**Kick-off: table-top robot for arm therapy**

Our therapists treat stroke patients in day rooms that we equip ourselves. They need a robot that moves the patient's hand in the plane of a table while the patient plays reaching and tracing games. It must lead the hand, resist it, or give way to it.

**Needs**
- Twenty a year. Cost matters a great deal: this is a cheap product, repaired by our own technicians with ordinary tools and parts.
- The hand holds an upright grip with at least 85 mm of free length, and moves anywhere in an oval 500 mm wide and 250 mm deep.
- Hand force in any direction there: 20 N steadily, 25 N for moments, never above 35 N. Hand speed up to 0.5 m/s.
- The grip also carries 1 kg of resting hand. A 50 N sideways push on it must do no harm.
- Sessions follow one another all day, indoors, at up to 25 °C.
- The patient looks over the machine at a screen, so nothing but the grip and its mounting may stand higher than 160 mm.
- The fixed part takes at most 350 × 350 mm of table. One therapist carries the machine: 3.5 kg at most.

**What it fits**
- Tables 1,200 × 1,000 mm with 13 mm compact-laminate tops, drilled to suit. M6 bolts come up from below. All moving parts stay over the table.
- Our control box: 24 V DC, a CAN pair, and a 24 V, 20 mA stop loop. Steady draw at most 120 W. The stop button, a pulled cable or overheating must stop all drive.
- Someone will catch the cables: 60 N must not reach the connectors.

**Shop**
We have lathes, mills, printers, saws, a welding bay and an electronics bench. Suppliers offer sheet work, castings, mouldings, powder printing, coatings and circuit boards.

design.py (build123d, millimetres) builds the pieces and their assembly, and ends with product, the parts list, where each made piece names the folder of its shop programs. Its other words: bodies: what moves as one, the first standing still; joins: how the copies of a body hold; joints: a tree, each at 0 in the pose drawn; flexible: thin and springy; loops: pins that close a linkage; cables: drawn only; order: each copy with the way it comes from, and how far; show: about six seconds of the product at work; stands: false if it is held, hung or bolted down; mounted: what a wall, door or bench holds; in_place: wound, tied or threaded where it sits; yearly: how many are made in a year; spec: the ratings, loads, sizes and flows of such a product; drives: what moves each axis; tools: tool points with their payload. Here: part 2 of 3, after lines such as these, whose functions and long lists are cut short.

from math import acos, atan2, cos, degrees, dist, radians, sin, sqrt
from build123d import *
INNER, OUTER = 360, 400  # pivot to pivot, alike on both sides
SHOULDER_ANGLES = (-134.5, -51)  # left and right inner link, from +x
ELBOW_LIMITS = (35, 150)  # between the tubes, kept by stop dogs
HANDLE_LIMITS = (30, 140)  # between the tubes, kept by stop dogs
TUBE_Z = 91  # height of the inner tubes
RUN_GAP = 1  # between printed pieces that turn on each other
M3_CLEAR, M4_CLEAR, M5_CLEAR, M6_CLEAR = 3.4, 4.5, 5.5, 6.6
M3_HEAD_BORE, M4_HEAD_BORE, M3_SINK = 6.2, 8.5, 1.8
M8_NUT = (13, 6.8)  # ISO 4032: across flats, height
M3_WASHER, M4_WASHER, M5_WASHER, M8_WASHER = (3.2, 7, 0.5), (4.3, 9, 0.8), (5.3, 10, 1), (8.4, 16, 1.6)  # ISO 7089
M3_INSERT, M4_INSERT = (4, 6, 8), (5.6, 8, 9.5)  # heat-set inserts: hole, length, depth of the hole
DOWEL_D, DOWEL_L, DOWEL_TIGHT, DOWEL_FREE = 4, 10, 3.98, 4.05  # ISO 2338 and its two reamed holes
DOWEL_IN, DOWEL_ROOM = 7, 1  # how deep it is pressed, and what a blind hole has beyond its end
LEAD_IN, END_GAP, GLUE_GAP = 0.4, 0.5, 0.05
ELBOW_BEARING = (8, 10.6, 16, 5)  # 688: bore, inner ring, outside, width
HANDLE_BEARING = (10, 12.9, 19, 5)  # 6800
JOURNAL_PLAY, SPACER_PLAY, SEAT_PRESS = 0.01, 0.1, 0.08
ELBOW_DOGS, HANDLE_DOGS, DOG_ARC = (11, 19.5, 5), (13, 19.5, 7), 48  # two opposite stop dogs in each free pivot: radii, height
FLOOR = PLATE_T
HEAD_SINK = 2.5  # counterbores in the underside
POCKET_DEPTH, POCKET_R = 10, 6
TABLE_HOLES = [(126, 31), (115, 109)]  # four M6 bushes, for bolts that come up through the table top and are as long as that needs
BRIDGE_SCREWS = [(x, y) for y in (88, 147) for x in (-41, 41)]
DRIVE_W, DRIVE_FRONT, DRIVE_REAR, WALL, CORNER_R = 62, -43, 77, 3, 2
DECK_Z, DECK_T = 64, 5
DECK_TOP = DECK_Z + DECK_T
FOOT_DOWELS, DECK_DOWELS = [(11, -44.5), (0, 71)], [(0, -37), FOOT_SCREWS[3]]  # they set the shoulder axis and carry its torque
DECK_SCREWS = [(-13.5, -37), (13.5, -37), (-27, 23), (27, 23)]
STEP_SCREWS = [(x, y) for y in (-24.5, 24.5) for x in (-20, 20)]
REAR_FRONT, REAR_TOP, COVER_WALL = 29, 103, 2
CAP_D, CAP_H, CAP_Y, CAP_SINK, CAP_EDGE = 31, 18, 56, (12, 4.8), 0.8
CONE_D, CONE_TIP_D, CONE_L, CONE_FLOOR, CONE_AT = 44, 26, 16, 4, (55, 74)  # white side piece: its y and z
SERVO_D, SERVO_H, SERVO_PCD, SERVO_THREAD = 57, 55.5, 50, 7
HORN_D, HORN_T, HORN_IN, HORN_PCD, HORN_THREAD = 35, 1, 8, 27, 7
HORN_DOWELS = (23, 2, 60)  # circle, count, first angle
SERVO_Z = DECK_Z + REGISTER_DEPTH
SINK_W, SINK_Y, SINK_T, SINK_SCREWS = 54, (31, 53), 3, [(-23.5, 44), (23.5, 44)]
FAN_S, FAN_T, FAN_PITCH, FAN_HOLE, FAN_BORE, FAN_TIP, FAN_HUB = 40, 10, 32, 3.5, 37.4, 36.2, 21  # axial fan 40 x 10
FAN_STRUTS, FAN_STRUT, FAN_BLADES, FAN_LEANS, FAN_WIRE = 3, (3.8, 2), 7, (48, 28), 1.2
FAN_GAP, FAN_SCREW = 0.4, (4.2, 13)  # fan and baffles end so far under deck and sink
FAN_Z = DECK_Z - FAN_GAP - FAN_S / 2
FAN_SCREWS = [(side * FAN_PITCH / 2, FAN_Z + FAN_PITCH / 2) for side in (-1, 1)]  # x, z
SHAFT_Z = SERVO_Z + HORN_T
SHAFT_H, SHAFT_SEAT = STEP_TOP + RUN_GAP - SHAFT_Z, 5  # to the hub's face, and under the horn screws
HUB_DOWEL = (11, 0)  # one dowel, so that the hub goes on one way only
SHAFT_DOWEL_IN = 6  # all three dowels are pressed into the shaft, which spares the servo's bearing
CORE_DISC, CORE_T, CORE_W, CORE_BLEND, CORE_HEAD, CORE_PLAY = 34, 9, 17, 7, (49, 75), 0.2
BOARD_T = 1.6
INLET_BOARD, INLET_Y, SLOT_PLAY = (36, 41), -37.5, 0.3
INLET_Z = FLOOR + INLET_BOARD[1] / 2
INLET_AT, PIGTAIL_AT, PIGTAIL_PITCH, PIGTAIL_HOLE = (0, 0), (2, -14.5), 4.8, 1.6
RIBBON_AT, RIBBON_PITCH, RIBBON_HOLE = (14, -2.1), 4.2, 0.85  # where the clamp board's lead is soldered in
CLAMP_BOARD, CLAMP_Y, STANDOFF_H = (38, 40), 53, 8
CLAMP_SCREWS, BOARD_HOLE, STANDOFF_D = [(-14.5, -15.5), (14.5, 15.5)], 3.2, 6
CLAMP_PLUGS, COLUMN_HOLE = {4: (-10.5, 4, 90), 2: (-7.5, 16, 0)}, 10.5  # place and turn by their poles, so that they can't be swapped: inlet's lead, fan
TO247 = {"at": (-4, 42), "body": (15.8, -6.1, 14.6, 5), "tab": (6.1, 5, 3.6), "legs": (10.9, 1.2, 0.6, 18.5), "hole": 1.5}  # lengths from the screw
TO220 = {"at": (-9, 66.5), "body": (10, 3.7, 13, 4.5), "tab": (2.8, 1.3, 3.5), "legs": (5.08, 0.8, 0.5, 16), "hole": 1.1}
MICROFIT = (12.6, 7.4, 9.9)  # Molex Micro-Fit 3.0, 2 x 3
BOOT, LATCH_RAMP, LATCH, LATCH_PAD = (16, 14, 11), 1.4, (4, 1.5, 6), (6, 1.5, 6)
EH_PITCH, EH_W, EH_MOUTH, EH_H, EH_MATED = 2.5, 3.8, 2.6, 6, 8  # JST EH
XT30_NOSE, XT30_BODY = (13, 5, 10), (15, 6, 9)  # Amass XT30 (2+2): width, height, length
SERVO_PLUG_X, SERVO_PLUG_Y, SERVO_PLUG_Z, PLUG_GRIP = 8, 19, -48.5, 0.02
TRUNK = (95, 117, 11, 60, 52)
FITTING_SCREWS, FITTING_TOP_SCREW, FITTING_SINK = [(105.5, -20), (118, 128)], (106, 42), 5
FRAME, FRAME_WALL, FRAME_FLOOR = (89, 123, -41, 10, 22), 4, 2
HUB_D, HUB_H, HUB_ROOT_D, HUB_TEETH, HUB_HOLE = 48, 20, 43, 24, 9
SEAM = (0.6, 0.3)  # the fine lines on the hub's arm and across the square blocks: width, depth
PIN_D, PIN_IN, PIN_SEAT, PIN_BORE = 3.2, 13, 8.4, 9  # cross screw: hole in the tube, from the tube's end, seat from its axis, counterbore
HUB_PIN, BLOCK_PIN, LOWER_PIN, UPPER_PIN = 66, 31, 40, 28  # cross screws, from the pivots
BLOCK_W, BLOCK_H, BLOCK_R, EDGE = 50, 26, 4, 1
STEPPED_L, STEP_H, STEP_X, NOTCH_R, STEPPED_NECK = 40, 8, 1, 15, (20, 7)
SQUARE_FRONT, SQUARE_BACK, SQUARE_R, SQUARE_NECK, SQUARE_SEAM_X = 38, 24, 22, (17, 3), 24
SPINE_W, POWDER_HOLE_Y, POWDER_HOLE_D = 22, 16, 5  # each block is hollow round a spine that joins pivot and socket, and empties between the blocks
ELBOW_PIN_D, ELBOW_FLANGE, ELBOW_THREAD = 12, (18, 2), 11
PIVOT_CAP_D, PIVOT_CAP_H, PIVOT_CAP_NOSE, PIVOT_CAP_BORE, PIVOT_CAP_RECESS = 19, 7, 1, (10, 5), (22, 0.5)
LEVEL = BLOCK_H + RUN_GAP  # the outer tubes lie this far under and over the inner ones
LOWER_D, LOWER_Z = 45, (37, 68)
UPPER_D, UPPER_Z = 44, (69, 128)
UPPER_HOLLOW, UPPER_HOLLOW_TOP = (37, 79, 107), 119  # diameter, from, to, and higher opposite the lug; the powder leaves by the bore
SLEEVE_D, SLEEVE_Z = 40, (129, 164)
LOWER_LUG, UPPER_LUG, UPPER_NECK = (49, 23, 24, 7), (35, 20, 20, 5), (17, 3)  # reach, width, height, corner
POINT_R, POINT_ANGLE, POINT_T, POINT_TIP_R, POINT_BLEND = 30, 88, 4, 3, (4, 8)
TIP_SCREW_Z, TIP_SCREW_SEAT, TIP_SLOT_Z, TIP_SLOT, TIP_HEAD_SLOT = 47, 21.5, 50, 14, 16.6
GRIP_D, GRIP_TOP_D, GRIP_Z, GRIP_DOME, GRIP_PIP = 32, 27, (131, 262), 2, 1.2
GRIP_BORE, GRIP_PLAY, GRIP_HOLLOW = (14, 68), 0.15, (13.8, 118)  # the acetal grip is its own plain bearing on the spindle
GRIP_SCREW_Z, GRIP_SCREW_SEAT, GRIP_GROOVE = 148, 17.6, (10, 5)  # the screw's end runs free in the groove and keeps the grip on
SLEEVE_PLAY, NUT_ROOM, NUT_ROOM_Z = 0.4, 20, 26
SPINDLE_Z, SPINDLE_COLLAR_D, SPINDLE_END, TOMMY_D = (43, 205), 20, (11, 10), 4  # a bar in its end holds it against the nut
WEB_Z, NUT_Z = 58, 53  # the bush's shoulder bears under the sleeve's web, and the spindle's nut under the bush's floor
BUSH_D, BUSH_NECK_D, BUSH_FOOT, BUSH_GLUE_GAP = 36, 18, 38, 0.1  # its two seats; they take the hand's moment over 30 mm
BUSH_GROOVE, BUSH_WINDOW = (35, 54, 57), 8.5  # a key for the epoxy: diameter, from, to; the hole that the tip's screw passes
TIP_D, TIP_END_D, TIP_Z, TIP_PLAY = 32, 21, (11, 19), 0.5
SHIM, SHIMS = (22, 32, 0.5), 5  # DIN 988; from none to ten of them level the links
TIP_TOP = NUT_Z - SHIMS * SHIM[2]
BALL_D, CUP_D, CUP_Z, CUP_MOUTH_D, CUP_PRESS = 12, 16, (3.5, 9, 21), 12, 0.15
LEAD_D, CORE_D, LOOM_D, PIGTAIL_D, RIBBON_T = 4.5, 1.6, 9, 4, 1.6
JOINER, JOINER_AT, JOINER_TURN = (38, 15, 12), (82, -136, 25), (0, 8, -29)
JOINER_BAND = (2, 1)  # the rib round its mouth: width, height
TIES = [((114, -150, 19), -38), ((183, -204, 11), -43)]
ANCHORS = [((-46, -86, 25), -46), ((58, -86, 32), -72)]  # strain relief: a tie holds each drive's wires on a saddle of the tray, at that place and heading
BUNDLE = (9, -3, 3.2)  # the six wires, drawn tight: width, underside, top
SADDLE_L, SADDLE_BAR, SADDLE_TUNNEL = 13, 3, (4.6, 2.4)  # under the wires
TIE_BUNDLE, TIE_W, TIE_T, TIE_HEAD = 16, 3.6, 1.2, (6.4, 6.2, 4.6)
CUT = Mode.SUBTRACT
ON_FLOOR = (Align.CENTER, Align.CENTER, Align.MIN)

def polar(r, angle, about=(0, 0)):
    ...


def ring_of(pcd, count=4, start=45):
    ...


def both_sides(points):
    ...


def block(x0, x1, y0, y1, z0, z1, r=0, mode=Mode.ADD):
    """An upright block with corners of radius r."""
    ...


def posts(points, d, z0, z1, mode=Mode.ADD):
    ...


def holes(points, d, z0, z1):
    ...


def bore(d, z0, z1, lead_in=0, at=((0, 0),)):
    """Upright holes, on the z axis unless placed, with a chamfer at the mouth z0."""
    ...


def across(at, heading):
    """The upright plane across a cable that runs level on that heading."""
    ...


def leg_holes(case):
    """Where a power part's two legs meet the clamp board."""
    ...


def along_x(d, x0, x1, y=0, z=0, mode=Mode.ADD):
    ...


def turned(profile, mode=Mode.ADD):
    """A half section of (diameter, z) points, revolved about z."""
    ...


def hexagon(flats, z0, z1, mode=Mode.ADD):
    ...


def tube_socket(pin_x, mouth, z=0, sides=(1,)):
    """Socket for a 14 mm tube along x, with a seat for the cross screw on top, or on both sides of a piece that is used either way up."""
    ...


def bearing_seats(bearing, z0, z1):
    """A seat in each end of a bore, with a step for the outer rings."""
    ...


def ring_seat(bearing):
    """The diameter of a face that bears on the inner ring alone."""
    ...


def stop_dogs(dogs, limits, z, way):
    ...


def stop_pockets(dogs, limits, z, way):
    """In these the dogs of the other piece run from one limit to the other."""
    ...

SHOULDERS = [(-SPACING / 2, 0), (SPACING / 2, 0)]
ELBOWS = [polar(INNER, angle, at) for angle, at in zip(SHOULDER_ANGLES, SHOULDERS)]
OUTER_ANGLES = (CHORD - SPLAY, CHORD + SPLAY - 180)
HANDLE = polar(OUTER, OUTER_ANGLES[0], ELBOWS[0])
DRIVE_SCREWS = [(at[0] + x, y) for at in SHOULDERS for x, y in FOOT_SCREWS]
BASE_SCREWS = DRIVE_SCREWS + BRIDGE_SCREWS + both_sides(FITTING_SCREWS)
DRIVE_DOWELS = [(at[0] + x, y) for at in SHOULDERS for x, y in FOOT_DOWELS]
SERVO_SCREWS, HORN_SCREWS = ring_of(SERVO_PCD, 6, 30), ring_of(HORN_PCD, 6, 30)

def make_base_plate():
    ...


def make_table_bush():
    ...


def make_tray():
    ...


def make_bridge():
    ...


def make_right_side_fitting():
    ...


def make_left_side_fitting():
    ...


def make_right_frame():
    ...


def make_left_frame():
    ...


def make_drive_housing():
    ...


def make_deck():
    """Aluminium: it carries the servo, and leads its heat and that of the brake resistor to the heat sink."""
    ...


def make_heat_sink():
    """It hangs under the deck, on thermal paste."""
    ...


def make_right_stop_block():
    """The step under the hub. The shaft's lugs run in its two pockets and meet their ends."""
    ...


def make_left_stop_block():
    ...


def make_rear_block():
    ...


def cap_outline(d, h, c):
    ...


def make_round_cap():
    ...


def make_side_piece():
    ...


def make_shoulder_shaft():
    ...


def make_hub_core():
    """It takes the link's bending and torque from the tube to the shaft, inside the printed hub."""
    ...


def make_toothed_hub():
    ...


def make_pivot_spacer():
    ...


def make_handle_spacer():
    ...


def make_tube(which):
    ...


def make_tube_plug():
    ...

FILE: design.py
def hollow_round_spine(outline, z0, z1, start=-BLOCK_W):
    """It leaves a wall inside the outline, and reaches back to x = start."""
    with BuildSketch(Plane.XY.offset(z0), mode=Mode.PRIVATE) as room:
        add(outline)
        offset(amount=-WALL)
        with Locations((BLOCK_W / 2, 0)):
            SlotCenterToCenter(BLOCK_W, SPINE_W, mode=CUT)
        with Locations((start, 0)):
            Rectangle(BLOCK_W, BLOCK_W, align=(Align.MAX, Align.CENTER), mode=CUT)
        fillet(room.vertices().filter_by(lambda v: v.X > 0 and (abs(v.Y) < SPINE_W / 2 + EDGE or v.X < start + EDGE)), CORNER_R)
    extrude(room.sketch, z1 - z0, mode=CUT)


def powder_holes(z):
    holes([(0, -POWDER_HOLE_Y), (0, POWDER_HOLE_Y)], POWDER_HOLE_D, 0, z)


def make_stepped_block():
    half, top = BLOCK_W / 2, BLOCK_H / 2
    with BuildPart() as stepped:
        with BuildSketch(Plane.XY.offset(-top)) as plan:
            Circle(half)
            Rectangle(STEPPED_L, BLOCK_W, align=(Align.MIN, Align.CENTER))
            fillet(plan.vertices().group_by(Axis.X)[-1], BLOCK_R)
        extrude(amount=BLOCK_H - STEP_H)
        chamfer(stepped.edges().group_by(Axis.Z)[0], EDGE)
        with BuildSketch(Plane.XY.offset(top - STEP_H)) as raised:
            with Locations((STEP_X, 0)):
                Rectangle(STEPPED_L - STEP_X, BLOCK_W, align=(Align.MIN, Align.CENTER))
            fillet(raised.vertices().group_by(Axis.X)[-1], BLOCK_R)
            Circle(NOTCH_R, mode=CUT)
            fillet(raised.vertices().group_by(Axis.X)[0], CORNER_R)
        extrude(amount=STEP_H)
        fillet(stepped.edges().group_by(Axis.Z)[-1], EDGE)
        with BuildSketch(Plane.YZ) as rim:  # the nose's rim is rounded too
            with Locations((half, top - STEP_H)):
                Rectangle(2 * EDGE, 2 * EDGE)
            with Locations((half - EDGE, top - STEP_H - EDGE)):
                Circle(EDGE, mode=CUT)
        revolve(rim.sketch, Axis.Z, 180, mode=CUT)
        along_x(STEPPED_NECK[0], STEPPED_L, STEPPED_L + STEPPED_NECK[1])
        tube_socket(BLOCK_PIN, STEPPED_L + STEPPED_NECK[1], sides=(-1, 1))
        bore(ELBOW_PIN_D, ELBOW_FLANGE[1] - top, top, LEAD_IN)
        bore(ELBOW_FLANGE[0] + END_GAP, -top, ELBOW_FLANGE[1] - top)
        bore(PIVOT_CAP_RECESS[0], top - STEP_H, top - STEP_H - PIVOT_CAP_RECESS[1])
        stop_dogs(ELBOW_DOGS, ELBOW_LIMITS, -top, -1)
        hollow_round_spine(plan.sketch_local, WALL - top, top - STEP_H - WALL)
        hollow_round_spine(plan.sketch_local, 0, top - WALL, NOTCH_R)
        powder_holes(-top)
    return stepped.part


def make_square_block():
    top = BLOCK_H / 2
    with BuildPart() as square:
        with BuildSketch(Plane.XY.offset(-top)) as plan:
            with Locations((-SQUARE_BACK, 0)):
                Rectangle(SQUARE_BACK + SQUARE_FRONT, BLOCK_W, align=(Align.MIN, Align.CENTER))
            corners = plan.vertices().sort_by(lambda v: v.Y - v.X)
            fillet(corners[:3], BLOCK_R)
            fillet(plan.vertices().sort_by(lambda v: v.Y - v.X)[-1], SQUARE_R)
        extrude(amount=BLOCK_H)
        chamfer(square.edges().filter_by(Plane.XY), EDGE)
        along_x(SQUARE_NECK[0], SQUARE_FRONT, SQUARE_FRONT + SQUARE_NECK[1])
        tube_socket(BLOCK_PIN, SQUARE_FRONT + SQUARE_NECK[1], sides=(-1, 1))
        for z in (-top, top - SEAM[1]):
            block(SQUARE_SEAM_X - SEAM[0] / 2, SQUARE_SEAM_X + SEAM[0] / 2, -BLOCK_W / 2, BLOCK_W / 2, z, z + SEAM[1], 0, CUT)
        bearing_seats(ELBOW_BEARING, -top, top)
        stop_pockets(ELBOW_DOGS, ELBOW_LIMITS, top, -1)
        hollow_round_spine(plan.sketch_local, WALL - top, top - ELBOW_DOGS[2] - CORNER_R)
        hollow_round_spine(plan.sketch_local, 0, top - WALL, ELBOW_DOGS[1] + END_GAP)
        powder_holes(top)
    return square.part


def elbow_pin_outline():
    """z = 0 is the stepped block's inner face. The pin is bonded in that block, and the cap there seats on the pin's end: no screw clamps nylon."""
    low, high = END_GAP - LEVEL, BLOCK_H - STEP_H - PIVOT_CAP_NOSE
    d, journal, seat = ELBOW_PIN_D - 2 * GLUE_GAP, ELBOW_BEARING[0] - JOURNAL_PLAY, ring_seat(ELBOW_BEARING)
    return [(journal - 2 * END_GAP, low), (journal, low + END_GAP), (journal, -RUN_GAP), (seat, -RUN_GAP), (seat, 0),
            (ELBOW_FLANGE[0], 0), ELBOW_FLANGE, (d, ELBOW_FLANGE[1]), (d, high - END_GAP), (d - 2 * END_GAP, high)]


def make_elbow_pin():
    outline = elbow_pin_outline()
    low, high = outline[0][1], outline[-1][1]
    with BuildPart() as pin:
        turned([(0, low), *outline, (0, high)])
        bore(5, low, low + ELBOW_THREAD)  # M5
        bore(5, high, high - ELBOW_THREAD)
    return pin.part


def pivot_cap_outline():
    return [(ring_seat(ELBOW_BEARING), -PIVOT_CAP_NOSE), (ring_seat(ELBOW_BEARING), 0), *cap_outline(PIVOT_CAP_D, PIVOT_CAP_H, EDGE)]


def make_pivot_cap():
    with BuildPart() as cap:
        turned([(0, -PIVOT_CAP_NOSE), *pivot_cap_outline(), (0, PIVOT_CAP_H)])
        bore(M5_CLEAR, -PIVOT_CAP_NOSE, PIVOT_CAP_H)
        bore(PIVOT_CAP_BORE[0], PIVOT_CAP_H, PIVOT_CAP_H - PIVOT_CAP_BORE[1])
    return cap.part


# Handle

def lug(size, z):
    """A rounded lug along x for a tube at height z."""
    with BuildSketch(Plane.YZ, mode=Mode.PRIVATE) as section:
        with Locations((0, z)):
            RectangleRounded(*size[1:])
    extrude(section.sketch, size[0])


def make_lower_sleeve():
    low, high = LOWER_Z
    with BuildPart() as sleeve:
        with BuildSketch(Plane.XY.offset(low)) as flange:
            spread = degrees(acos((LOWER_D / 2 - POINT_TIP_R) / POINT_R))
            point = polar(POINT_R, POINT_ANGLE)
            Polygon((0, 0), polar(LOWER_D / 2, POINT_ANGLE - spread), polar(POINT_TIP_R, POINT_ANGLE - spread, point),
                    polar(POINT_TIP_R, POINT_ANGLE + spread, point), polar(LOWER_D / 2, POINT_ANGLE + spread), align=None)
            with Locations(point):
                Circle(POINT_TIP_R)
        extrude(amount=POINT_T + POINT_BLEND[1])
        edge, foot = LOWER_D + 2 * POINT_BLEND[0], low + POINT_T
        turned([(edge, foot), (2 * LOWER_D, foot), (2 * LOWER_D, foot + POINT_BLEND[1]), (LOWER_D - EDGE, foot + POINT_BLEND[1])], CUT)  # the flange runs up into the sleeve
        posts([(0, 0)], LOWER_D, low, high)
        lug(LOWER_LUG, TUBE_Z - LEVEL)
        bore(LOWER_D + 1, high, UPPER_Z[1])  # room for the upper sleeve
        tube_socket(LOWER_PIN, LOWER_LUG[0], TUBE_Z - LEVEL)
        bore(BUSH_D, low, WEB_Z, LEAD_IN)
        bore(BUSH_NECK_D, WEB_Z, high, LEAD_IN)
        stop_dogs(HANDLE_DOGS, HANDLE_LIMITS, high, 1)
        outward = Plane((*polar(TIP_SCREW_SEAT, POINT_ANGLE), TIP_SLOT_Z), (0, 0, 1), (*polar(1, POINT_ANGLE), 0))
        with BuildSketch(outward):  # the tip's screw stands in a slot, for more or fewer shims
            SlotOverall(TIP_SLOT, M3_CLEAR)
        extrude(amount=TIP_D / 2 - TIP_SCREW_SEAT - EDGE, mode=CUT)
        with BuildSketch(outward):
            SlotOverall(TIP_HEAD_SLOT, M3_HEAD_BORE)
        extrude(amount=POINT_R - TIP_SCREW_SEAT, mode=CUT)
    return sleeve.part


def spindle_bush_outline():
    d, neck, top, seat = BUSH_D - 2 * BUSH_GLUE_GAP, BUSH_NECK_D - 2 * BUSH_GLUE_GAP, LOWER_Z[1], ring_seat(HANDLE_BEARING)
    return [(d - 2 * LEAD_IN, BUSH_FOOT), (d, BUSH_FOOT + LEAD_IN), (d, WEB_Z - END_GAP), (d - 2 * END_GAP, WEB_Z), (neck, WEB_Z),
            (neck, top - END_GAP), (neck - 2 * END_GAP, top), (seat, top), (seat, UPPER_Z[0])]


def make_spindle_bush():
    """A cup that goes into the lower sleeve from below and holds the tip. It is bonded on both seats, which are roughened and primed.
    The sleeve's web lies between its shoulder and the upper sleeve, so the loop stays shut even with no bond. The nut clamps metal only."""
    d, z0, z1 = BUSH_GROOVE
    with BuildPart() as bush:
        turned([(0, BUSH_FOOT), *spindle_bush_outline(), (0, UPPER_Z[0])])
        turned([(d, z0), (BUSH_D, z0), (BUSH_D, z1), (d, z1)], CUT)
        bore(TIP_D + TIP_PLAY, BUSH_FOOT, NUT_Z, LEAD_IN)
        bore(HANDLE_BEARING[0], UPPER_Z[0], NUT_Z, LEAD_IN)
        along_x(BUSH_WINDOW, 0, BUSH_D, z=TIP_SCREW_Z, mode=CUT)
    return bush.part


def make_upper_sleeve():
    low, high = UPPER_Z
    with BuildPart() as sleeve:
        posts([(0, 0)], UPPER_D, low, high)
        chamfer(sleeve.edges().filter_by(GeomType.CIRCLE), EDGE / 2)
        lug(UPPER_LUG, TUBE_Z + LEVEL)
        along_x(UPPER_NECK[0], UPPER_LUG[0], UPPER_LUG[0] + UPPER_NECK[1], z=TUBE_Z + LEVEL)
        tube_socket(UPPER_PIN, UPPER_LUG[0] + UPPER_NECK[1], TUBE_Z + LEVEL)
        bearing_seats(HANDLE_BEARING, low, high)
        bore(*UPPER_HOLLOW)
        with Locations((0, 0, UPPER_HOLLOW[2])):
            Cylinder(UPPER_HOLLOW[0] / 2, UPPER_HOLLOW_TOP - UPPER_HOLLOW[2], 180, rotation=(0, 0, 90), align=(None, None, Align.MIN), mode=CUT)
        stop_pockets(HANDLE_DOGS, HANDLE_LIMITS, low, 1)
    return sleeve.part


def make_grip_collar():
    low, high = SLEEVE_Z
    with BuildPart() as collar:
        posts([(0, 0)], SLEEVE_D, low, high)
        chamfer(collar.edges().filter_by(GeomType.CIRCLE), EDGE)
        bore(SPINDLE_COLLAR_D + 2 * RUN_GAP, low, high)
        bore(GRIP_D + SLEEVE_PLAY, high, GRIP_Z[0], LEAD_IN)
        along_x(M4_CLEAR, 0, SLEEVE_D, z=GRIP_SCREW_Z, mode=CUT)
        along_x(M4_HEAD_BORE, GRIP_SCREW_SEAT, SLEEVE_D, z=GRIP_SCREW_Z, mode=CUT)
    return collar.part


def grip_dome_radius():
    return ((GRIP_TOP_D / 2) ** 2 + GRIP_DOME ** 2) / (2 * GRIP_DOME)


def make_grip():
    length, straight = GRIP_Z[1] - GRIP_Z[0], SLEEVE_Z[1] - GRIP_Z[0]
    with BuildPart() as grip:
        with BuildSketch(Plane.XZ):
            with BuildLine():
                rim = (GRIP_TOP_D / 2, length - GRIP_DOME)
                Polyline((0, length), (0, 0), (GRIP_D / 2 - END_GAP, 0), (GRIP_D / 2, END_GAP), (GRIP_D / 2, straight), rim)
                RadiusArc(rim, (0, length), -grip_dome_radius())
            make_face()
        revolve(axis=Axis.Z)
        with Locations((0, 0, length - GRIP_PIP / 2)):
            Cone(0, GRIP_PIP / 2, GRIP_PIP / 2, align=ON_FLOOR, mode=CUT)
        bore(GRIP_BORE[0], 0, GRIP_BORE[1], END_GAP)
        bore(GRIP_HOLLOW[0], 0, GRIP_HOLLOW[1])
        along_x(4, 0, GRIP_D / 2, z=GRIP_SCREW_Z - GRIP_Z[0], mode=CUT)  # M4
    return grip.part


def spindle_outline():
    (low, high), step, seat = SPINDLE_Z, NUT_Z + 2 * EDGE, ring_seat(HANDLE_BEARING)
    journal, run, (end, length) = HANDLE_BEARING[0] - JOURNAL_PLAY, GRIP_BORE[0] - GRIP_PLAY, SPINDLE_END
    return [(8 - 2 * EDGE, low), (8, low + EDGE), (8, step), (journal, step + EDGE), (journal, UPPER_Z[1]), (seat, UPPER_Z[1]), (seat, SLEEVE_Z[0]),
            (SPINDLE_COLLAR_D, SLEEVE_Z[0]), (SPINDLE_COLLAR_D, GRIP_Z[0]), (run, GRIP_Z[0]), (run, high - length - EDGE), (end, high - length + EDGE),
            (end, high - END_GAP), (end - 2 * END_GAP, high)]


def make_spindle():
    (d, w), z = GRIP_GROOVE, GRIP_SCREW_Z
    with BuildPart() as spindle:  # M8 at its foot, which takes the nut's pull only
        turned([(0, SPINDLE_Z[0]), *spindle_outline(), (0, SPINDLE_Z[1])])
        turned([(d, z - w / 2), (GRIP_D, z - w / 2), (GRIP_D, z + w / 2), (d, z + w / 2)], CUT)
        along_x(TOMMY_D, -GRIP_D, GRIP_D, z=SPINDLE_Z[1] - SPINDLE_END[1] / 2, mode=CUT)
    return spindle.part


def tip_outline():
    return [(TIP_END_D, TIP_Z[0]), (TIP_D, TIP_Z[1]), (TIP_D, TIP_TOP - END_GAP), (TIP_D - 2 * END_GAP, TIP_TOP)]


def make_tip():
    with BuildPart() as tip:
        turned([(0, TIP_Z[0]), *tip_outline(), (0, TIP_TOP)])
        bore(CUP_D - CUP_PRESS, TIP_Z[0], CUP_Z[2], LEAD_IN)
        bore(NUT_ROOM, TIP_TOP, NUT_ROOM_Z)
        bore(M6_CLEAR, TIP_Z[0], TIP_TOP)  # to push the ball unit out
        along_x(3, 0, TIP_D, z=TIP_SCREW_Z, mode=CUT)  # M3
    return tip.part


# Boards

def make_inlet_board():
    with BuildPart() as board:
        Box(*INLET_BOARD, BOARD_T, align=ON_FLOOR)
        with Locations(PIGTAIL_AT), GridLocations(PIGTAIL_PITCH, 0, 4, 1):
            Cylinder(PIGTAIL_HOLE / 2, BOARD_T, align=ON_FLOOR, mode=CUT)
        with Locations(RIBBON_AT), GridLocations(0, RIBBON_PITCH, 1, 4):
            Cylinder(RIBBON_HOLE / 2, BOARD_T, align=ON_FLOOR, mode=CUT)
    return board.part


def make_clamp_board():
    with BuildPart() as board:
        Box(*CLAMP_BOARD, BOARD_T, align=ON_FLOOR)
        holes(CLAMP_SCREWS, BOARD_HOLE, 0, BOARD_T)
        holes([(0, CAP_Y - CLAMP_Y)], COLUMN_HOLE, 0, BOARD_T)
        for case in (TO247, TO220):
            holes(leg_holes(case), case["hole"], 0, BOARD_T)
    return board.part


# Bought pieces

def make_servo_case():
    w, h, _ = XT30_NOSE
    with BuildPart() as case:
        turned([(0, -SERVO_H), *[(d, z - SERVO_H) for d, z in cap_outline(SERVO_D, SERVO_H, LEAD_IN)], (0, 0)])
        bore(HORN_D + 0.1, 0, -HORN_IN)
        holes(SERVO_SCREWS, 3, -SERVO_THREAD, 0)
        for x in (-SERVO_PLUG_X, SERVO_PLUG_X):  # its two XT30 (2+2) sockets, wired alike
            block(x - w / 2, x + w / 2, SERVO_PLUG_Y, SERVO_D, SERVO_PLUG_Z - h / 2, SERVO_PLUG_Z + h / 2, 0, CUT)
    return case.part


def make_servo_horn():
    with BuildPart() as horn:
        posts([(0, 0)], HORN_D, -HORN_IN, HORN_T)
        holes(HORN_SCREWS, 3, HORN_T - HORN_THREAD, HORN_T)
        bore(DOWEL_FREE, HORN_T, HORN_T - SHAFT_DOWEL_IN, LEAD_IN, ring_of(*HORN_DOWELS))
    return horn.part


def make_servo_plug():
    (w, h, nose), (body_w, body_h, body) = XT30_NOSE, XT30_BODY
    with BuildPart() as plug:
        block(-w / 2, w / 2, -h / 2 - PLUG_GRIP, h / 2 + PLUG_GRIP, 0, nose)
        chamfer(plug.edges().filter_by(Axis.Z).group_by(Axis.X)[0], EDGE)  # its key
        block(-body_w / 2, body_w / 2, -body_h / 2, body_h / 2, nose, nose + body, EDGE)
    return plug.part


def make_power_part(case):
    """Flat on its tab, about its screw."""
    (w, x0, x1, t), (end, tab, hole), (pitch, leg_w, leg_t, reach) = case["body"], case["tab"], case["legs"]
    with BuildPart() as part:
        block(x0, x1, -w / 2, w / 2, 0, t)
        block(-end, x1, -w / 2, w / 2, 0, tab)
        bore(hole, 0, tab)
        for y in (-pitch / 2, pitch / 2):
            block(x1, reach, y - leg_w / 2, y + leg_w / 2, (t - leg_t) / 2, (t + leg_t) / 2)
            block(reach - leg_t / 2, reach + leg_t / 2, y - leg_w / 2, y + leg_w / 2, (t - leg_t) / 2, STANDOFF_H + BOARD_T + EDGE)
    return part.part


def make_fan_frame():
    """The air leaves at z = 0, and the leads toward -y."""
    width, depth = FAN_STRUT
    with BuildPart() as frame:
        block(-FAN_S / 2, FAN_S / 2, -FAN_S / 2, FAN_S / 2, 0, FAN_T, WALL)
        bore(FAN_BORE, 0, FAN_T)
        with BuildSketch():
            Circle(FAN_HUB / 2)
            with PolarLocations(0, FAN_STRUTS, -90):
                Rectangle(FAN_BORE / 2 + END_GAP, width, align=(Align.MIN, Align.CENTER))
        extrude(amount=depth)
        with GridLocations(FAN_PITCH, FAN_PITCH, 2, 2):
            Cylinder(FAN_HOLE / 2, FAN_T, align=ON_FLOOR, mode=CUT)
        block(-FAN_WIRE, FAN_WIRE, -FAN_S / 2, -FAN_HUB / 2, 0, FAN_WIRE, 0, CUT)
    return frame.part


def make_fan_rotor():
    low, high = FAN_STRUT[1] + LEAD_IN, FAN_T - END_GAP
    with BuildPart() as blade:
        for r, lean in zip((FAN_HUB / 2 - 2 * EDGE, FAN_TIP / 2 + EDGE), FAN_LEANS):
            with BuildSketch(Plane((r, 0, (low + high) / 2), (0, *polar(1, lean)), (1, 0, 0))):
                Rectangle((high - low - EDGE) / sin(radians(lean)), EDGE)
        loft()
        posts([(0, 0)], FAN_TIP, low, high, Mode.INTERSECT)
    with BuildPart() as rotor:
        posts([(0, 0)], FAN_HUB, low, high)
        with PolarLocations(0, FAN_BLADES):
            add(blade.part)
    return rotor.part


def make_dowel():  # ISO 2338
    with BuildPart() as dowel:
        turned([(0, 0), *cap_outline(DOWEL_D, DOWEL_L, LEAD_IN), (0, DOWEL_L)])
    return dowel.part


def make_ring(inside, outside, width):
    with BuildPart() as ring:
        Cylinder(outside / 2, width, align=ON_FLOOR)
        bore(inside, 0, width)
    return ring.part


def make_inner_ring(bearing):
    with BuildPart() as ring:
        Cylinder(bearing[1] / 2, bearing[3], align=ON_FLOOR)
        bore(bearing[0], 0, bearing[3], 0.2)
        bore(bearing[0], bearing[3], 0, 0.2)
    return ring.part


def make_outer_ring(bearing):
    with BuildPart() as ring:
        turned([(bearing[1] + 0.4, 0), *cap_outline(bearing[2], bearing[3], 0.3), (bearing[1] + 0.4, bearing[3])])
    return ring.part


def shank(d, length):
    return [(0, -length), (0.76 * d, -length), (d, 0.12 * d - length)]


def make_cap_screw(d, length):  # ISO 4762
    head, key = {3: (5.5, 2.5), 4: (7, 3), 5: (8.5, 4)}[d]
    with BuildPart() as screw:
        turned([*shank(d, length), (d, 0), (head, 0), (head, 0.9 * d), (0.9 * head, d), (0, d)])
        hexagon(key, 0.45 * d, d, CUT)
    return screw.part


def make_button_screw(d, length):  # ISO 7380
    head, key = 1.9 * d, {3: 2, 4: 2.5}[d]
    with BuildPart() as screw:
        turned([*shank(d, length), (d, 0), (head, 0), (head, 0.08 * d), (0.91 * head, 0.22 * d), (0.7 * head, 0.42 * d), (0.45 * head, 0.55 * d), (0, 0.55 * d)])
        hexagon(key, 0.15 * d, d, CUT)
    return screw.part


def make_tapping_screw(d, length):  # ISO 7049
    head = 1.9 * d
    with BuildPart() as screw:
        turned([(0, -length), (0.2 * d, -length), (d, 0.8 * d - length), (d, 0), (head, 0), (head, 0.48 * d), (0.65 * head, 0.83 * d), (0, 0.83 * d)])
        for w, h in ((d, 0.2 * d), (0.2 * d, d)):
            block(-w / 2, w / 2, -h / 2, h / 2, 0.35 * d, d, 0, CUT)
    return screw.part

def make_nut(d, flats, height):  # ISO 4032
    with BuildPart() as nut:
        hexagon(flats, 0, height)
        turned([(d, 0), (flats, 0), (1.2 * flats, 0.1 * flats), (1.2 * flats, height - 0.1 * flats), (flats, height), (d, height)], Mode.INTERSECT)
    return nut.part


def make_insert(d, size):
    """As it sits, melted into its hole."""
    with BuildPart() as insert:
        posts([(0, 0)], size[0], -size[1], 0)
        bore(d, -size[1], 0)
    return insert.part


def make_ball_cup():
    with BuildPart() as cup:
        turned([(0, CUP_Z[0]), (CUP_MOUTH_D, CUP_Z[0]), (CUP_D, CUP_Z[1]), (CUP_D, CUP_Z[2] - END_GAP), (CUP_D - 2 * END_GAP, CUP_Z[2]), (0, CUP_Z[2])])
        with Locations((0, 0, BALL_D / 2)):
            Sphere(BALL_D / 2 + 0.05, mode=CUT)
    return cup.part


def make_ball():
    with BuildPart() as ball:
        Sphere(BALL_D / 2)
    return ball.part


def make_inlet_socket():
    w, d, h = MICROFIT
    with BuildPart() as socket:
        Box(w, d, h, align=ON_FLOOR)
        block(1 - w / 2, w / 2 - 1, 1 - d / 2, d / 2 - 1, WALL, h, 0, CUT)
        block(-1, 1, d / 2 - 1, d / 2 - 0.5, WALL, h, 0, CUT)  # keyway
        block(-LATCH_RAMP / 2, LATCH_RAMP / 2, -d / 2 - LATCH_RAMP, -d / 2, h - LATCH[2] + CORNER_R, h - EDGE)  # the latch's ramp, on top
    return socket.part


def make_inlet_plug():
    w, d, h = MICROFIT
    with BuildPart() as plug:
        block(-BOOT[0] / 2, BOOT[0] / 2, -BOOT[1] / 2, BOOT[1] / 2, h, h + BOOT[2], POCKET_R)
        fillet(plug.edges().group_by(Axis.Z)[-1], EDGE)
        block(1 - w / 2 - PLUG_GRIP, w / 2 - 1 + PLUG_GRIP, 1 - d / 2, d / 2 - 1, WALL, h)
        block(-0.9, 0.9, d / 2 - 1, d / 2 - 0.6, WALL, h)  # key
        under = -d / 2 - LATCH_RAMP - SPACER_PLAY
        block(-LATCH[0] / 2, LATCH[0] / 2, under - LATCH[1], under, h - LATCH[2], h + EDGE)  # the latch
        block(-LATCH_PAD[0] / 2, LATCH_PAD[0] / 2, -BOOT[1] / 2 - LATCH_PAD[1], under, h + WALL, h + WALL + LATCH_PAD[2])  # its thumb pad, clear of the box
    return plug.part


def make_eh_socket(poles):
    w = poles * EH_PITCH / 2
    with BuildPart() as socket:
        Box((poles + 1) * EH_PITCH, EH_W, EH_H, align=ON_FLOOR)
        block(-w, w, -EH_MOUTH / 2, EH_MOUTH / 2, 1, EH_H, 0, CUT)
    return socket.part


def make_eh_plug(poles):
    w = poles * EH_PITCH / 2
    with BuildPart() as plug:
        block(-w, w, -EH_MOUTH / 2 - PLUG_GRIP, EH_MOUTH / 2 + PLUG_GRIP, 1, EH_H)
        block(-w - 1, w + 1, -EH_W / 2, EH_W / 2, EH_H, EH_MATED)
    return plug.part


def make_joiner():
    length, w, h = JOINER
    with BuildPart() as joiner:
        for x0, x1, less in ((-length / 2, -length / 3, 0), (-length / 3, length / 4, 1), (length / 4, length / 2, 2.5)):
            with BuildSketch(Plane.YZ.offset(x0)):
                RectangleRounded(w - less, h - less, WALL)
            extrude(amount=x1 - x0)
        with BuildSketch(Plane.YZ.offset(-length / 2)):
            RectangleRounded(w + 2 * JOINER_BAND[1], h + 2 * JOINER_BAND[1], WALL + JOINER_BAND[1])
        extrude(amount=JOINER_BAND[0])
        with BuildSketch(Plane.YZ):
            RectangleRounded(2 * LEAD_D + 1, LEAD_D + 2 * CORE_D, CORNER_R)
        extrude(amount=length / 2, both=True, mode=CUT)
    return joiner.part


def make_cable_tie():
    r, (length, width, height) = TIE_BUNDLE / 2, TIE_HEAD
    with BuildPart() as tie:
        with Locations((-r - TIE_T / 2, 0, -r - height / 2)):
            Box(length, width, height)
            fillet(tie.edges().filter_by(Axis.Z), length / 5)
            fillet(tie.faces().sort_by(Axis.Z)[0].edges(), TIE_T / 3)
            Box(TIE_T * 2, TIE_W + 0.6, height, mode=CUT)  # the slot for the tail
            Box(TIE_T, TIE_W, height)  # the tail, cut flush
        with BuildSketch(Plane.XZ):
            Circle(r + TIE_T)
            with Locations((-(r + TIE_T) / 2, -(r + TIE_T) / 2)):
                Rectangle(r + TIE_T, r + TIE_T)
            Circle(r, mode=CUT)
            with Locations((-r / 2, -r / 2)):
                Rectangle(r, r, mode=CUT)
        extrude(amount=TIE_W / 2, both=True)
    return tie.part


def make_anchor_tie():
    """Drawn tight round the wires, which run along z, and the saddle's bar."""
    (w, seat, top), (length, width, height) = BUNDLE, TIE_HEAD
    with BuildPart() as tie:
        for more, mode in ((TIE_T, Mode.ADD), (0, CUT)):
            with BuildSketch() as loop:
                with Locations((0, top + more)):
                    Rectangle(w + 2 * more, top - seat + SADDLE_BAR + 2 * more, align=(Align.CENTER, Align.MAX))
                fillet(loop.vertices().group_by(Axis.Y)[0], EDGE + more)
                fillet(loop.vertices().group_by(Axis.Y)[-1], LEAD_D / 2 + more)
            extrude(amount=TIE_W / 2, both=True, mode=mode)
        block(w / 2 + END_GAP, w / 2 + height, seat, seat + length, -width / 2, width / 2, EDGE)
    return tie.part


# Places
OVER = Rot(180, 0, 0)
DRIVES = [Pos(*at) for at in SHOULDERS]
HUBS = [Location((*at, 0), (0, 0, angle)) for at, angle in zip(SHOULDERS, SHOULDER_ANGLES)]
INNER_TUBES = [hub * Pos(0, 0, TUBE_Z) for hub in HUBS]  # x runs from the shoulder to the elbow
OUTER_TUBES = [Location((*at, TUBE_Z + side * LEVEL), (0, 0, angle)) for at, angle, side in zip(ELBOWS, OUTER_ANGLES, (-1, 1))]
TURNS = [Location(), OVER]  # the right elbow is the left one turned over
STEPPED = [tube * Pos(INNER, 0) * Rot(0, 0, 180) * turn for tube, turn in zip(INNER_TUBES, TURNS)]
SQUARES = [tube * turn for tube, turn in zip(OUTER_TUBES, TURNS)]
LOWER, UPPER = [Location((*HANDLE, 0), (0, 0, angle + 180)) for angle in OUTER_ANGLES]
TUBE_ENDS = [(HUB_PIN, INNER - BLOCK_PIN)] * 2 + [(BLOCK_PIN, OUTER - LOWER_PIN), (BLOCK_PIN, OUTER - UPPER_PIN)]
CROSS_SCREWS = [tube * Pos(x, 0) for tube, ends in zip(INNER_TUBES + OUTER_TUBES, TUBE_ENDS) for x in ends]
PIVOT_CAPS = [place * end for place in STEPPED for end in (Pos(0, 0, BLOCK_H / 2 - STEP_H), Pos(0, 0, -LEVEL - BLOCK_H / 2 - PIVOT_CAP_NOSE) * OVER)]
PLUGS = [place * Pos(-way * PIN_IN, 0) * Rot(0, way * 90, 0) for place, way in zip(CROSS_SCREWS, (1, -1) * len(TUBE_ENDS))]
PIVOT_RINGS = [Pos(0, 0, z) for z in (-BLOCK_H / 2, BLOCK_H / 2 - ELBOW_BEARING[3])]
HANDLE_RINGS = [UPPER * Pos(0, 0, z) for z in (UPPER_Z[0], UPPER_Z[1] - HANDLE_BEARING[3])]
INLETS = [drive * Plane((0, INLET_Y, INLET_Z), (-1, 0, 0), (0, 1, 0)).location for drive in DRIVES]
CLAMPS = [drive * Pos(0, CLAMP_Y, DECK_TOP + STANDOFF_H) for drive in DRIVES]
CONES = [drive * Pos(side * DRIVE_W / 2, *CONE_AT) * Rot(0, side * 90, 0) for drive, side in zip(DRIVES, (-1, 1))]
INLET_SOCKETS = [board * Pos(*INLET_AT) * OVER for board in INLETS]
CLAMP_SOCKETS = {poles: [board * Location((x, y, BOARD_T), (0, 0, turn)) for board in CLAMPS] for poles, (x, y, turn) in CLAMP_PLUGS.items()}
SERVO_SOCKETS = [drive * Pos(SERVO_PLUG_X, SERVO_PLUG_Y, SERVO_Z + SERVO_PLUG_Z) * Rot(-90, 0, 0) for drive in DRIVES]
FANS = [drive * Plane((0, DRIVE_REAR - WALL, FAN_Z), (0, 0, -1), (0, -1, 0)).location for drive in DRIVES]
ANCHOR_TIES = [across(at, heading + turn).location for (at, heading), turn in zip(ANCHORS, (0, 180))]  # their heads clear of the rails
TIP = LOWER * Rot(0, 0, POINT_ANGLE)


def on(places, points, z, turn=Location()):
    return [place * Pos(x, y, z) * turn for place in places for x, y in points]


if __name__ == "__main__":
    m3_screw, m4_screw, m3_insert, m4_insert = make_button_screw(3, 10), make_button_screw(4, 16), make_insert(3, M3_INSERT), make_insert(4, M4_INSERT)
    dowel = make_dowel()
    world = [Location()]
    core_top, cap_seat = TUBE_Z - HUB_H / 2 + CORE_T, REAR_TOP + CAP_H - CAP_SINK[1]

    def copies(piece, places):
        return [place * piece for place in places]

    def raised(places, z):
        return [place * Pos(0, 0, z) for place in places]

    def within(places, spots):
        return [place * spot for place in places for spot in spots]

    assembly = Compound(children=[
        Location() * make_base_plate(),  # Base plate-1
        Location() * make_tray(),  # Tray-1
        Location() * make_bridge(),  # Bridge-1
        Location() * make_left_side_fitting(),  # Left side fitting-1
        Location() * make_right_side_fitting(),  # Right side fitting-1
        Location() * make_left_frame(),  # Left frame-1
        Location() * make_right_frame(),  # Right frame-1
        *copies(make_table_bush(), on(world, both_sides(TABLE_HOLES), 0)),  # Table bush
        *copies(dowel, on(world, DRIVE_DOWELS, FLOOR - DOWEL_IN)),  # Foot dowel
        *copies(m4_screw, on(world, BASE_SCREWS, HEAD_SINK, OVER)),  # Base screw
        *copies(m4_insert, on(world, DRIVE_SCREWS + BRIDGE_SCREWS, FLOOR, OVER)),  # Base insert
        *copies(m4_insert, [Pos(x, y, FLOOR + FRAME_FLOOR * (y < 0)) * OVER for x, y in both_sides(FITTING_SCREWS)]),  # Base insert
        *copies(m4_insert, on(world, both_sides([FITTING_TOP_SCREW]), FLOOR)),  # Plate insert
        *copies(make_cap_screw(4, 40), on(world, both_sides([FITTING_TOP_SCREW]), TRUNK[4] - FITTING_SINK)),  # Fitting screw
        *copies(make_drive_housing(), DRIVES),  # Drive housing
        *copies(make_deck(), DRIVES),  # Deck
        *copies(m3_insert, on(DRIVES, DECK_SCREWS, DECK_Z)),  # Deck insert
        *copies(dowel, on(DRIVES, DECK_DOWELS, DECK_Z - DOWEL_IN)),  # Deck dowel
        *copies(m3_screw, [drive * Pos(x, y, DECK_TOP - M3_SINK * (y < 0)) for drive in DRIVES for x, y in DECK_SCREWS]),  # Deck screw
        DRIVES[0] * make_left_stop_block(),  # Left stop block-1
        DRIVES[1] * make_right_stop_block(),  # Right stop block-1
        *copies(m3_insert, on(DRIVES, STEP_SCREWS, DECK_TOP, OVER)),  # Block insert
        *copies(m3_screw, on(DRIVES, STEP_SCREWS, DECK_Z, OVER)),  # Block screw
        *copies(make_rear_block(), DRIVES),  # Rear block
        *copies(make_round_cap(), on(DRIVES, [(0, CAP_Y)], REAR_TOP)),  # Round cap
        *copies(make_ring(*M4_WASHER), on(DRIVES, [(0, CAP_Y)], cap_seat)),  # Cap washer
        *copies(make_cap_screw(4, 55), on(DRIVES, [(0, CAP_Y)], cap_seat + M4_WASHER[2])),  # Cap screw
        *copies(make_side_piece(), CONES),  # Side piece
        *copies(m3_insert, CONES),  # Side insert
        *copies(m3_screw, raised(CONES, CONE_FLOOR)),  # Side screw
        *copies(make_inlet_board(), INLETS),  # Inlet board
        *copies(make_inlet_socket(), INLET_SOCKETS),  # Inlet socket
        *copies(make_inlet_plug(), INLET_SOCKETS),  # Inlet plug
        *copies(make_servo_plug(), SERVO_SOCKETS),  # Servo plug
        *copies(make_eh_socket(4), CLAMP_SOCKETS[4]),  # Clamp socket
        *copies(make_eh_plug(4), CLAMP_SOCKETS[4]),  # Clamp plug
        *copies(make_eh_socket(2), CLAMP_SOCKETS[2]),  # Fan socket
        *copies(make_eh_plug(2), CLAMP_SOCKETS[2]),  # Fan plug
        *copies(make_clamp_board(), CLAMPS),  # Clamp board
        *copies(make_ring(BOARD_HOLE, STANDOFF_D, STANDOFF_H), on(CLAMPS, CLAMP_SCREWS, -STANDOFF_H)),  # Board spacer
        *copies(make_button_screw(3, 14), on(CLAMPS, CLAMP_SCREWS, BOARD_T)),  # Board screw
        *copies(make_power_part(TO220), on(DRIVES, [TO220["at"]], DECK_TOP)),  # Thermal switch
        *copies(make_button_screw(3, 6), on(DRIVES, [TO220["at"]], DECK_TOP + TO220["tab"][1])),  # Switch screw
        *copies(make_power_part(TO247), on(DRIVES, [TO247["at"]], DECK_TOP)),  # Brake resistor
        *copies(make_ring(*M3_WASHER), on(DRIVES, [TO247["at"]], DECK_TOP + TO247["tab"][1])),  # Resistor washer
        *copies(m3_screw, on(DRIVES, [TO247["at"]], DECK_TOP + TO247["tab"][1] + M3_WASHER[2])),  # Resistor screw
        *copies(make_heat_sink(), DRIVES),  # Heat sink
        *copies(make_button_screw(3, 8), on(DRIVES, SINK_SCREWS, DECK_Z - SINK_T, OVER)),  # Sink screw
        *copies(make_fan_frame(), FANS),  # Fan frame
        *copies(make_fan_rotor(), FANS),  # Fan rotor
        *copies(make_tapping_screw(*FAN_SCREW), within(DRIVES, [Pos(x, DRIVE_REAR, z) * Rot(-90, 0, 0) for x, z in FAN_SCREWS])),  # Fan screw
        *copies(make_servo_case(), raised(DRIVES, SERVO_Z)),  # Servo case
        *copies(make_servo_horn(), raised(HUBS, SERVO_Z)),  # Servo horn
        *copies(make_button_screw(3, 8), on(DRIVES, SERVO_SCREWS, DECK_TOP - M3_SINK)),  # Servo screw, nylon patch
        *copies(dowel, on(HUBS, ring_of(*HORN_DOWELS), SHAFT_Z + SHAFT_DOWEL_IN - DOWEL_L)),  # Horn dowel
        *copies(make_shoulder_shaft(), raised(HUBS, SHAFT_Z)),  # Shoulder shaft
        *copies(make_cap_screw(3, 10), on(HUBS, HORN_SCREWS, SHAFT_Z + SHAFT_SEAT)),  # Horn screw, thread lock
        *copies(dowel, on(HUBS, [HUB_DOWEL], SHAFT_Z + SHAFT_H - SHAFT_DOWEL_IN)),  # Hub dowel
        *copies(make_hub_core(), INNER_TUBES),  # Hub core
        *copies(make_ring(*M5_WASHER), raised(HUBS, core_top)),  # Hub washer
        *copies(make_cap_screw(5, 16), raised(HUBS, core_top + M5_WASHER[2])),  # Hub screw, nylon patch
        *copies(make_toothed_hub(), INNER_TUBES),  # Toothed hub
        *copies(make_tube("inner"), [tube * Pos(HUB_PIN - PIN_IN, 0) for tube in INNER_TUBES]),  # Inner tube
        OUTER_TUBES[0] * Pos(BLOCK_PIN - PIN_IN, 0) * make_tube("left"),  # Left outer tube-1
        OUTER_TUBES[1] * Pos(BLOCK_PIN - PIN_IN, 0) * make_tube("right"),  # Right outer tube-1
        *copies(make_tube_plug(), PLUGS),  # Tube plug
        *copies(make_button_screw(3, 14), raised(CROSS_SCREWS, PIN_SEAT)),  # Tube screw
        *copies(make_stepped_block(), STEPPED),  # Stepped block
        *copies(make_square_block(), SQUARES),  # Square block
        *copies(make_elbow_pin(), raised(STEPPED, -BLOCK_H / 2)),  # Elbow pin
        *copies(make_pivot_cap(), PIVOT_CAPS),  # Pivot cap
        *copies(make_cap_screw(5, 12), raised(PIVOT_CAPS, PIVOT_CAP_H - PIVOT_CAP_BORE[1])),  # Pivot screw, thread lock
        *copies(make_inner_ring(ELBOW_BEARING), within(SQUARES, PIVOT_RINGS)),  # Pivot bearing inner ring
        *copies(make_outer_ring(ELBOW_BEARING), within(SQUARES, PIVOT_RINGS)),  # Pivot bearing outer ring
        *copies(make_pivot_spacer(), raised(SQUARES, ELBOW_BEARING[3] - BLOCK_H / 2)),  # Pivot spacer
        LOWER * make_lower_sleeve(),  # Lower sleeve-1
        TIP * make_spindle_bush(),  # Spindle bush-1
        UPPER * make_upper_sleeve(),  # Upper sleeve-1
        *copies(make_inner_ring(HANDLE_BEARING), HANDLE_RINGS),  # Handle bearing inner ring
        *copies(make_outer_ring(HANDLE_BEARING), HANDLE_RINGS),  # Handle bearing outer ring
        LOWER * make_spindle(),  # Spindle-1
        LOWER * Pos(0, 0, UPPER_Z[0] + HANDLE_BEARING[3]) * make_handle_spacer(),  # Handle spacer-1
        LOWER * Pos(0, 0, NUT_Z - M8_WASHER[2]) * make_ring(*M8_WASHER),  # Spindle washer-1
        LOWER * Pos(0, 0, NUT_Z - M8_WASHER[2]) * OVER * make_nut(8, *M8_NUT),  # Spindle nut, thread lock-1
        LOWER * make_grip_collar(),  # Grip collar-1
        LOWER * Pos(0, 0, GRIP_Z[0]) * make_grip(),  # Grip-1
        LOWER * Pos(GRIP_SCREW_SEAT, 0, GRIP_SCREW_Z) * Rot(0, 90, 0) * make_button_screw(4, 12),  # Grip screw, nylon patch-1
        *copies(make_ring(*SHIM), [LOWER * Pos(0, 0, TIP_TOP + n * SHIM[2]) for n in range(SHIMS)]),  # Tip shim
        TIP * make_tip(),  # Tip-1
        TIP * Pos(TIP_SCREW_SEAT, 0, TIP_SCREW_Z) * Rot(0, 90, 0) * make_cap_screw(3, 12),  # Tip screw-1
        LOWER * make_ball_cup(),  # Ball unit cup-1
        LOWER * Pos(0, 0, BALL_D / 2) * make_ball(),  # Ball unit ball-1
        Pos(*JOINER_AT) * Rot(0, 0, JOINER_TURN[2]) * Rot(0, JOINER_TURN[1], 0) * make_joiner(),  # Cable sleeve-1
        *copies(make_cable_tie(), [Location(at, (0, 0, angle + 90)) * Rot(0, 135, 0) for at, angle in TIES]),  # Cable tie
        *copies(make_anchor_tie(), ANCHOR_TIES),  # Anchor tie
    ])


UP, DOWN = [0, 0, 1], [0, 0, -1]
SIDES = ("left", "right")
BLACK = "#1b1b1d plastic"
PEAK_TORQUE = 12


def of(name, k, count=1):
    """The k-th set of count copies of a piece."""
    return [f"{name}-{k * count + n + 1}" for n in range(count)]


def every(name, count):
    return of(name, 0, count)


def put(copies, way=None, travel=25):
    step = {"put": [copies] if isinstance(copies, str) else copies}
    return step | {"from": list(way), "travel": travel} if way else step


def group(name, *steps):
    return {"group": name, "steps": list(steps)}


def axis_of(place, way):
    return [round(v, 6) for v in (place * Pos(*way)).position - place.position]


def made(name, material="PETG", finish=BLACK, threads=()):
    return {name: {"folder": name.lower().replace(" ", "_"), "material": material, "finish": finish} | ({"threads": list(threads)} if threads else {})}


def bought(name, what, material=None, finish=None, grams=None, threads=()):
    entry = {"bought": what, "material": material, "finish": finish, "grams": grams, "threads": list(threads)}
    return {name: {key: value for key, value in entry.items() if value}}


def thread(d, start, end, male=False):
    return {"male": male, "d": d, "pitch": {3: 0.5, 4: 0.7, 5: 0.8, 6: 1, 8: 1.25}[d], "from": list(start), "to": list(end)}


def tube_end(n):
    """Plug and cross screw of the n-th tube end."""
    return of("Tube plug", n) + of("Tube screw", n)


def bearing(kind, n):
    return [f"{kind} bearing inner ring-{n}", f"{kind} bearing outer ring-{n}"]


TUBES = ["Inner tube-1", "Inner tube-2", "Left outer tube-1", "Right outer tube-1"]
TUBE_HOSTS = [("Hub core-1", "Stepped block-1"), ("Hub core-2", "Stepped block-2"), ("Square block-1", "Lower sleeve-1"), ("Square block-2", "Upper sleeve-1")]
SERVO = ("Damiao DM-J4340P-2EC brushless servo actuator, CAN, 24 V, 9 N m rated at 2.5 A and 36 rpm, 27 N m peak, 40:1 planetary gears, "
         "crossed roller output bearing, absolute magnetic encoders 14 bit on motor and output")
FAN = "axial fan 40 x 40 x 10, 24 V, 11 m3/h"
BALL_UNIT = "miniature ball transfer unit, 12 mm acetal ball, press-in 16, 7 kg"
HANDLE_PARTS = ["Lower sleeve-1", "Spindle bush-1", "Spindle-1", "Handle spacer-1", "Spindle washer-1", "Spindle nut, thread lock-1",
                *every("Tip shim", SHIMS), "Tip-1", "Tip screw-1", "Ball unit cup-1", *every("Handle bearing inner ring", 2)]
GRIP_PARTS = ["Grip-1", "Grip collar-1", "Grip screw, nylon patch-1"]


def inner_link(k):
    sets = {"Servo horn": 1, "Horn screw, thread lock": 6, "Horn dowel": 2, "Shoulder shaft": 1, "Hub dowel": 1, "Hub core": 1, "Hub washer": 1, "Hub screw, nylon patch": 1,
            "Toothed hub": 1, "Inner tube": 1, "Stepped block": 1, "Elbow pin": 1, "Pivot cap": 2, "Pivot screw, thread lock": 2,
            "Pivot bearing inner ring": 2, "Pivot spacer": 1}
    return [copy for name, count in sets.items() for copy in of(name, k, count)] + tube_end(2 * k) + tube_end(2 * k + 1)


def outer_link(k):
    own = HANDLE_PARTS if k == 0 else ["Upper sleeve-1", *every("Handle bearing outer ring", 2)]
    return [TUBES[2 + k], *of("Square block", k), *of("Pivot bearing outer ring", k, 2), *tube_end(4 + 2 * k), *tube_end(5 + 2 * k), *own]


def drive_joins(k):
    n, side = k + 1, SIDES[k].title()
    inserts = [("Base insert", 4, "Drive housing"), ("Deck insert", 4, "Drive housing"), ("Side insert", 1, "Rear block")]  # knurled and melted in
    pressed = [("Pivot bearing outer ring", 2, "Square block"), ("Deck dowel", 2, "Drive housing"), ("Horn dowel", 2, "Shoulder shaft"), ("Hub dowel", 1, "Shoulder shaft")]
    plugs = [("Inlet plug", 1, "Inlet socket"), ("Clamp plug", 1, "Clamp socket"), ("Fan plug", 1, "Fan socket"),
             ("Servo plug", 1, "Servo case")]  # held by a latch or a friction lock, and unplugged by hand
    return [*[[copy, f"{host}-{n}", "press"] for name, count, host in inserts + pressed + plugs for copy in of(name, k, count)],
            *[[copy, f"{side} stop block-1", "press"] for copy in of("Block insert", k, 4)],
            *[[copy, f"{side} side fitting-1", "press"] for copy in of("Base insert", 6 + k, 2)],
            [f"Inlet socket-{n}", f"Inlet board-{n}", "solder"], *[[f"{name}-{n}", f"Clamp board-{n}", "solder"] for name in ("Clamp socket", "Fan socket", "Brake resistor", "Thermal switch")],
            [f"Toothed hub-{n}", f"Hub core-{n}", "glue"], [f"Elbow pin-{n}", f"Stepped block-{n}", "glue"]]


def drive_steps(k):
    """Each drive is built and wired on the bench. Its housing is open below: from there the servo's lead is plugged last, and the clamp board's is pushed up
    through the windows in shelf and deck, to be plugged on top beside the fan's."""
    n, out, side = k + 1, [2 * k - 1, 0, 0], SIDES[k].title()
    return [
        group(f"stop block {n}", put(f"{side} stop block-1"), put(of("Block insert", k, 4), DOWN)),
        group(f"rear block {n}", put(of("Rear block", k)), put(of("Side insert", k), out), put(of("Side piece", k), out), put(of("Side screw", k), out)),
        group(f"clamp board {n}", put(of("Clamp board", k)), put(of("Clamp socket", k) + of("Fan socket", k), UP)),
        group(f"shaft {n}", put(of("Shoulder shaft", k)), put(of("Hub dowel", k), UP), put(of("Horn dowel", k, 2), DOWN)),
        group(f"deck {n}", put(of("Deck", k)), put(of("Servo case", k) + of("Servo horn", k), DOWN), put(of("Servo screw, nylon patch", k, 6), UP),
              put(f"@shaft {n}", UP), put(of("Horn screw, thread lock", k, 6), UP), put(f"@stop block {n}", UP), put(of("Block screw", k, 4), DOWN, 70),
              put(of("Heat sink", k), DOWN, 45), put(of("Sink screw", k, 2), DOWN, 45),
              put(of("Thermal switch", k) + of("Brake resistor", k), UP), put(of("Resistor washer", k), UP), put(of("Switch screw", k) + of("Resistor screw", k), UP),
              put(of("Board spacer", k, 2), UP), put(f"@clamp board {n}", UP), put(of("Board screw", k, 2), UP)),
        group(f"inlet board {n}", put(of("Inlet board", k)), put(of("Inlet socket", k), [0, -1, 0])),
        group(f"drive {n}", put(of("Drive housing", k)), put(of("Base insert", k, 4), DOWN), put(of("Deck insert", k, 4) + of("Deck dowel", k, 2), UP),
              put(of("Fan frame", k) + of("Fan rotor", k), UP, 45), put(of("Fan screw", k, 2), [0, 1, 0]), put(f"@deck {n}", UP, 60), put(of("Deck screw", k, 4), UP),
              {"put": [f"@inlet board {n}"], "from": DOWN, "travel": 45},
              {"put": of("Servo plug", k), "path": [[0, 15, 0], [0, 0, -25]]}, put(of("Clamp plug", k) + of("Fan plug", k), UP)),
        group(f"fitting {n}", put(f"{side} side fitting-1"), put(of("Base insert", 6 + k, 2), DOWN))]


def link_steps(t, start, end):
    """A tube with its plugs, bonded into the pieces at its two ends. A blade in each plug's slot lines it up with the tube's hole;
    while the epoxy sets, the link lies on a jig with two parallel pins in its pivot bores."""
    ahead, back = (axis_of((INNER_TUBES + OUTER_TUBES)[t], (way, 0, 0)) for way in (1, -1))
    return group(f"link {t + 1}", put(TUBES[t]), put(of("Tube plug", 2 * t), back, 35), put(of("Tube plug", 2 * t + 1), ahead, 35), put(start, back, 40),
                 put(end, ahead, 40), put(of("Tube screw", t, 2), UP))


def arm_steps(k):
    n = k + 1
    over, under = (UP, DOWN) if k == 0 else (DOWN, UP)
    return [
        group(f"hub {n}", put(of("Toothed hub", k)), put(of("Hub washer", k), DOWN), put(of("Hub core", k), DOWN)),
        group(f"stepped block {n}", put(of("Stepped block", k)), put(of("Elbow pin", k), under), put(of("Pivot cap", 2 * k), over), put(of("Pivot screw, thread lock", 2 * k), over)),
        group(f"square block {n}", put(of("Square block", k)), put(bearing("Pivot", 2 * k + 2), over), put(of("Pivot spacer", k), under),
              put(bearing("Pivot", 2 * k + 1), under)),
        link_steps(k, f"@hub {n}", f"@stepped block {n}"),
        link_steps(2 + k, f"@square block {n}", ("@lower sleeve", "@upper sleeve")[k]),
        group(f"arm {n}", put(f"@link {n}"), put(f"@link {n + 2}", under, 35), put(of("Pivot cap", 2 * k + 1), under), put(of("Pivot screw, thread lock", 2 * k + 1), under))]


def lead(d, finish, points):
    """A cable on the base through points, each with the way that it runs there."""
    return {"d": d, "finish": finish, "through": [["base", list(p), list(way)] for p, way in points]}
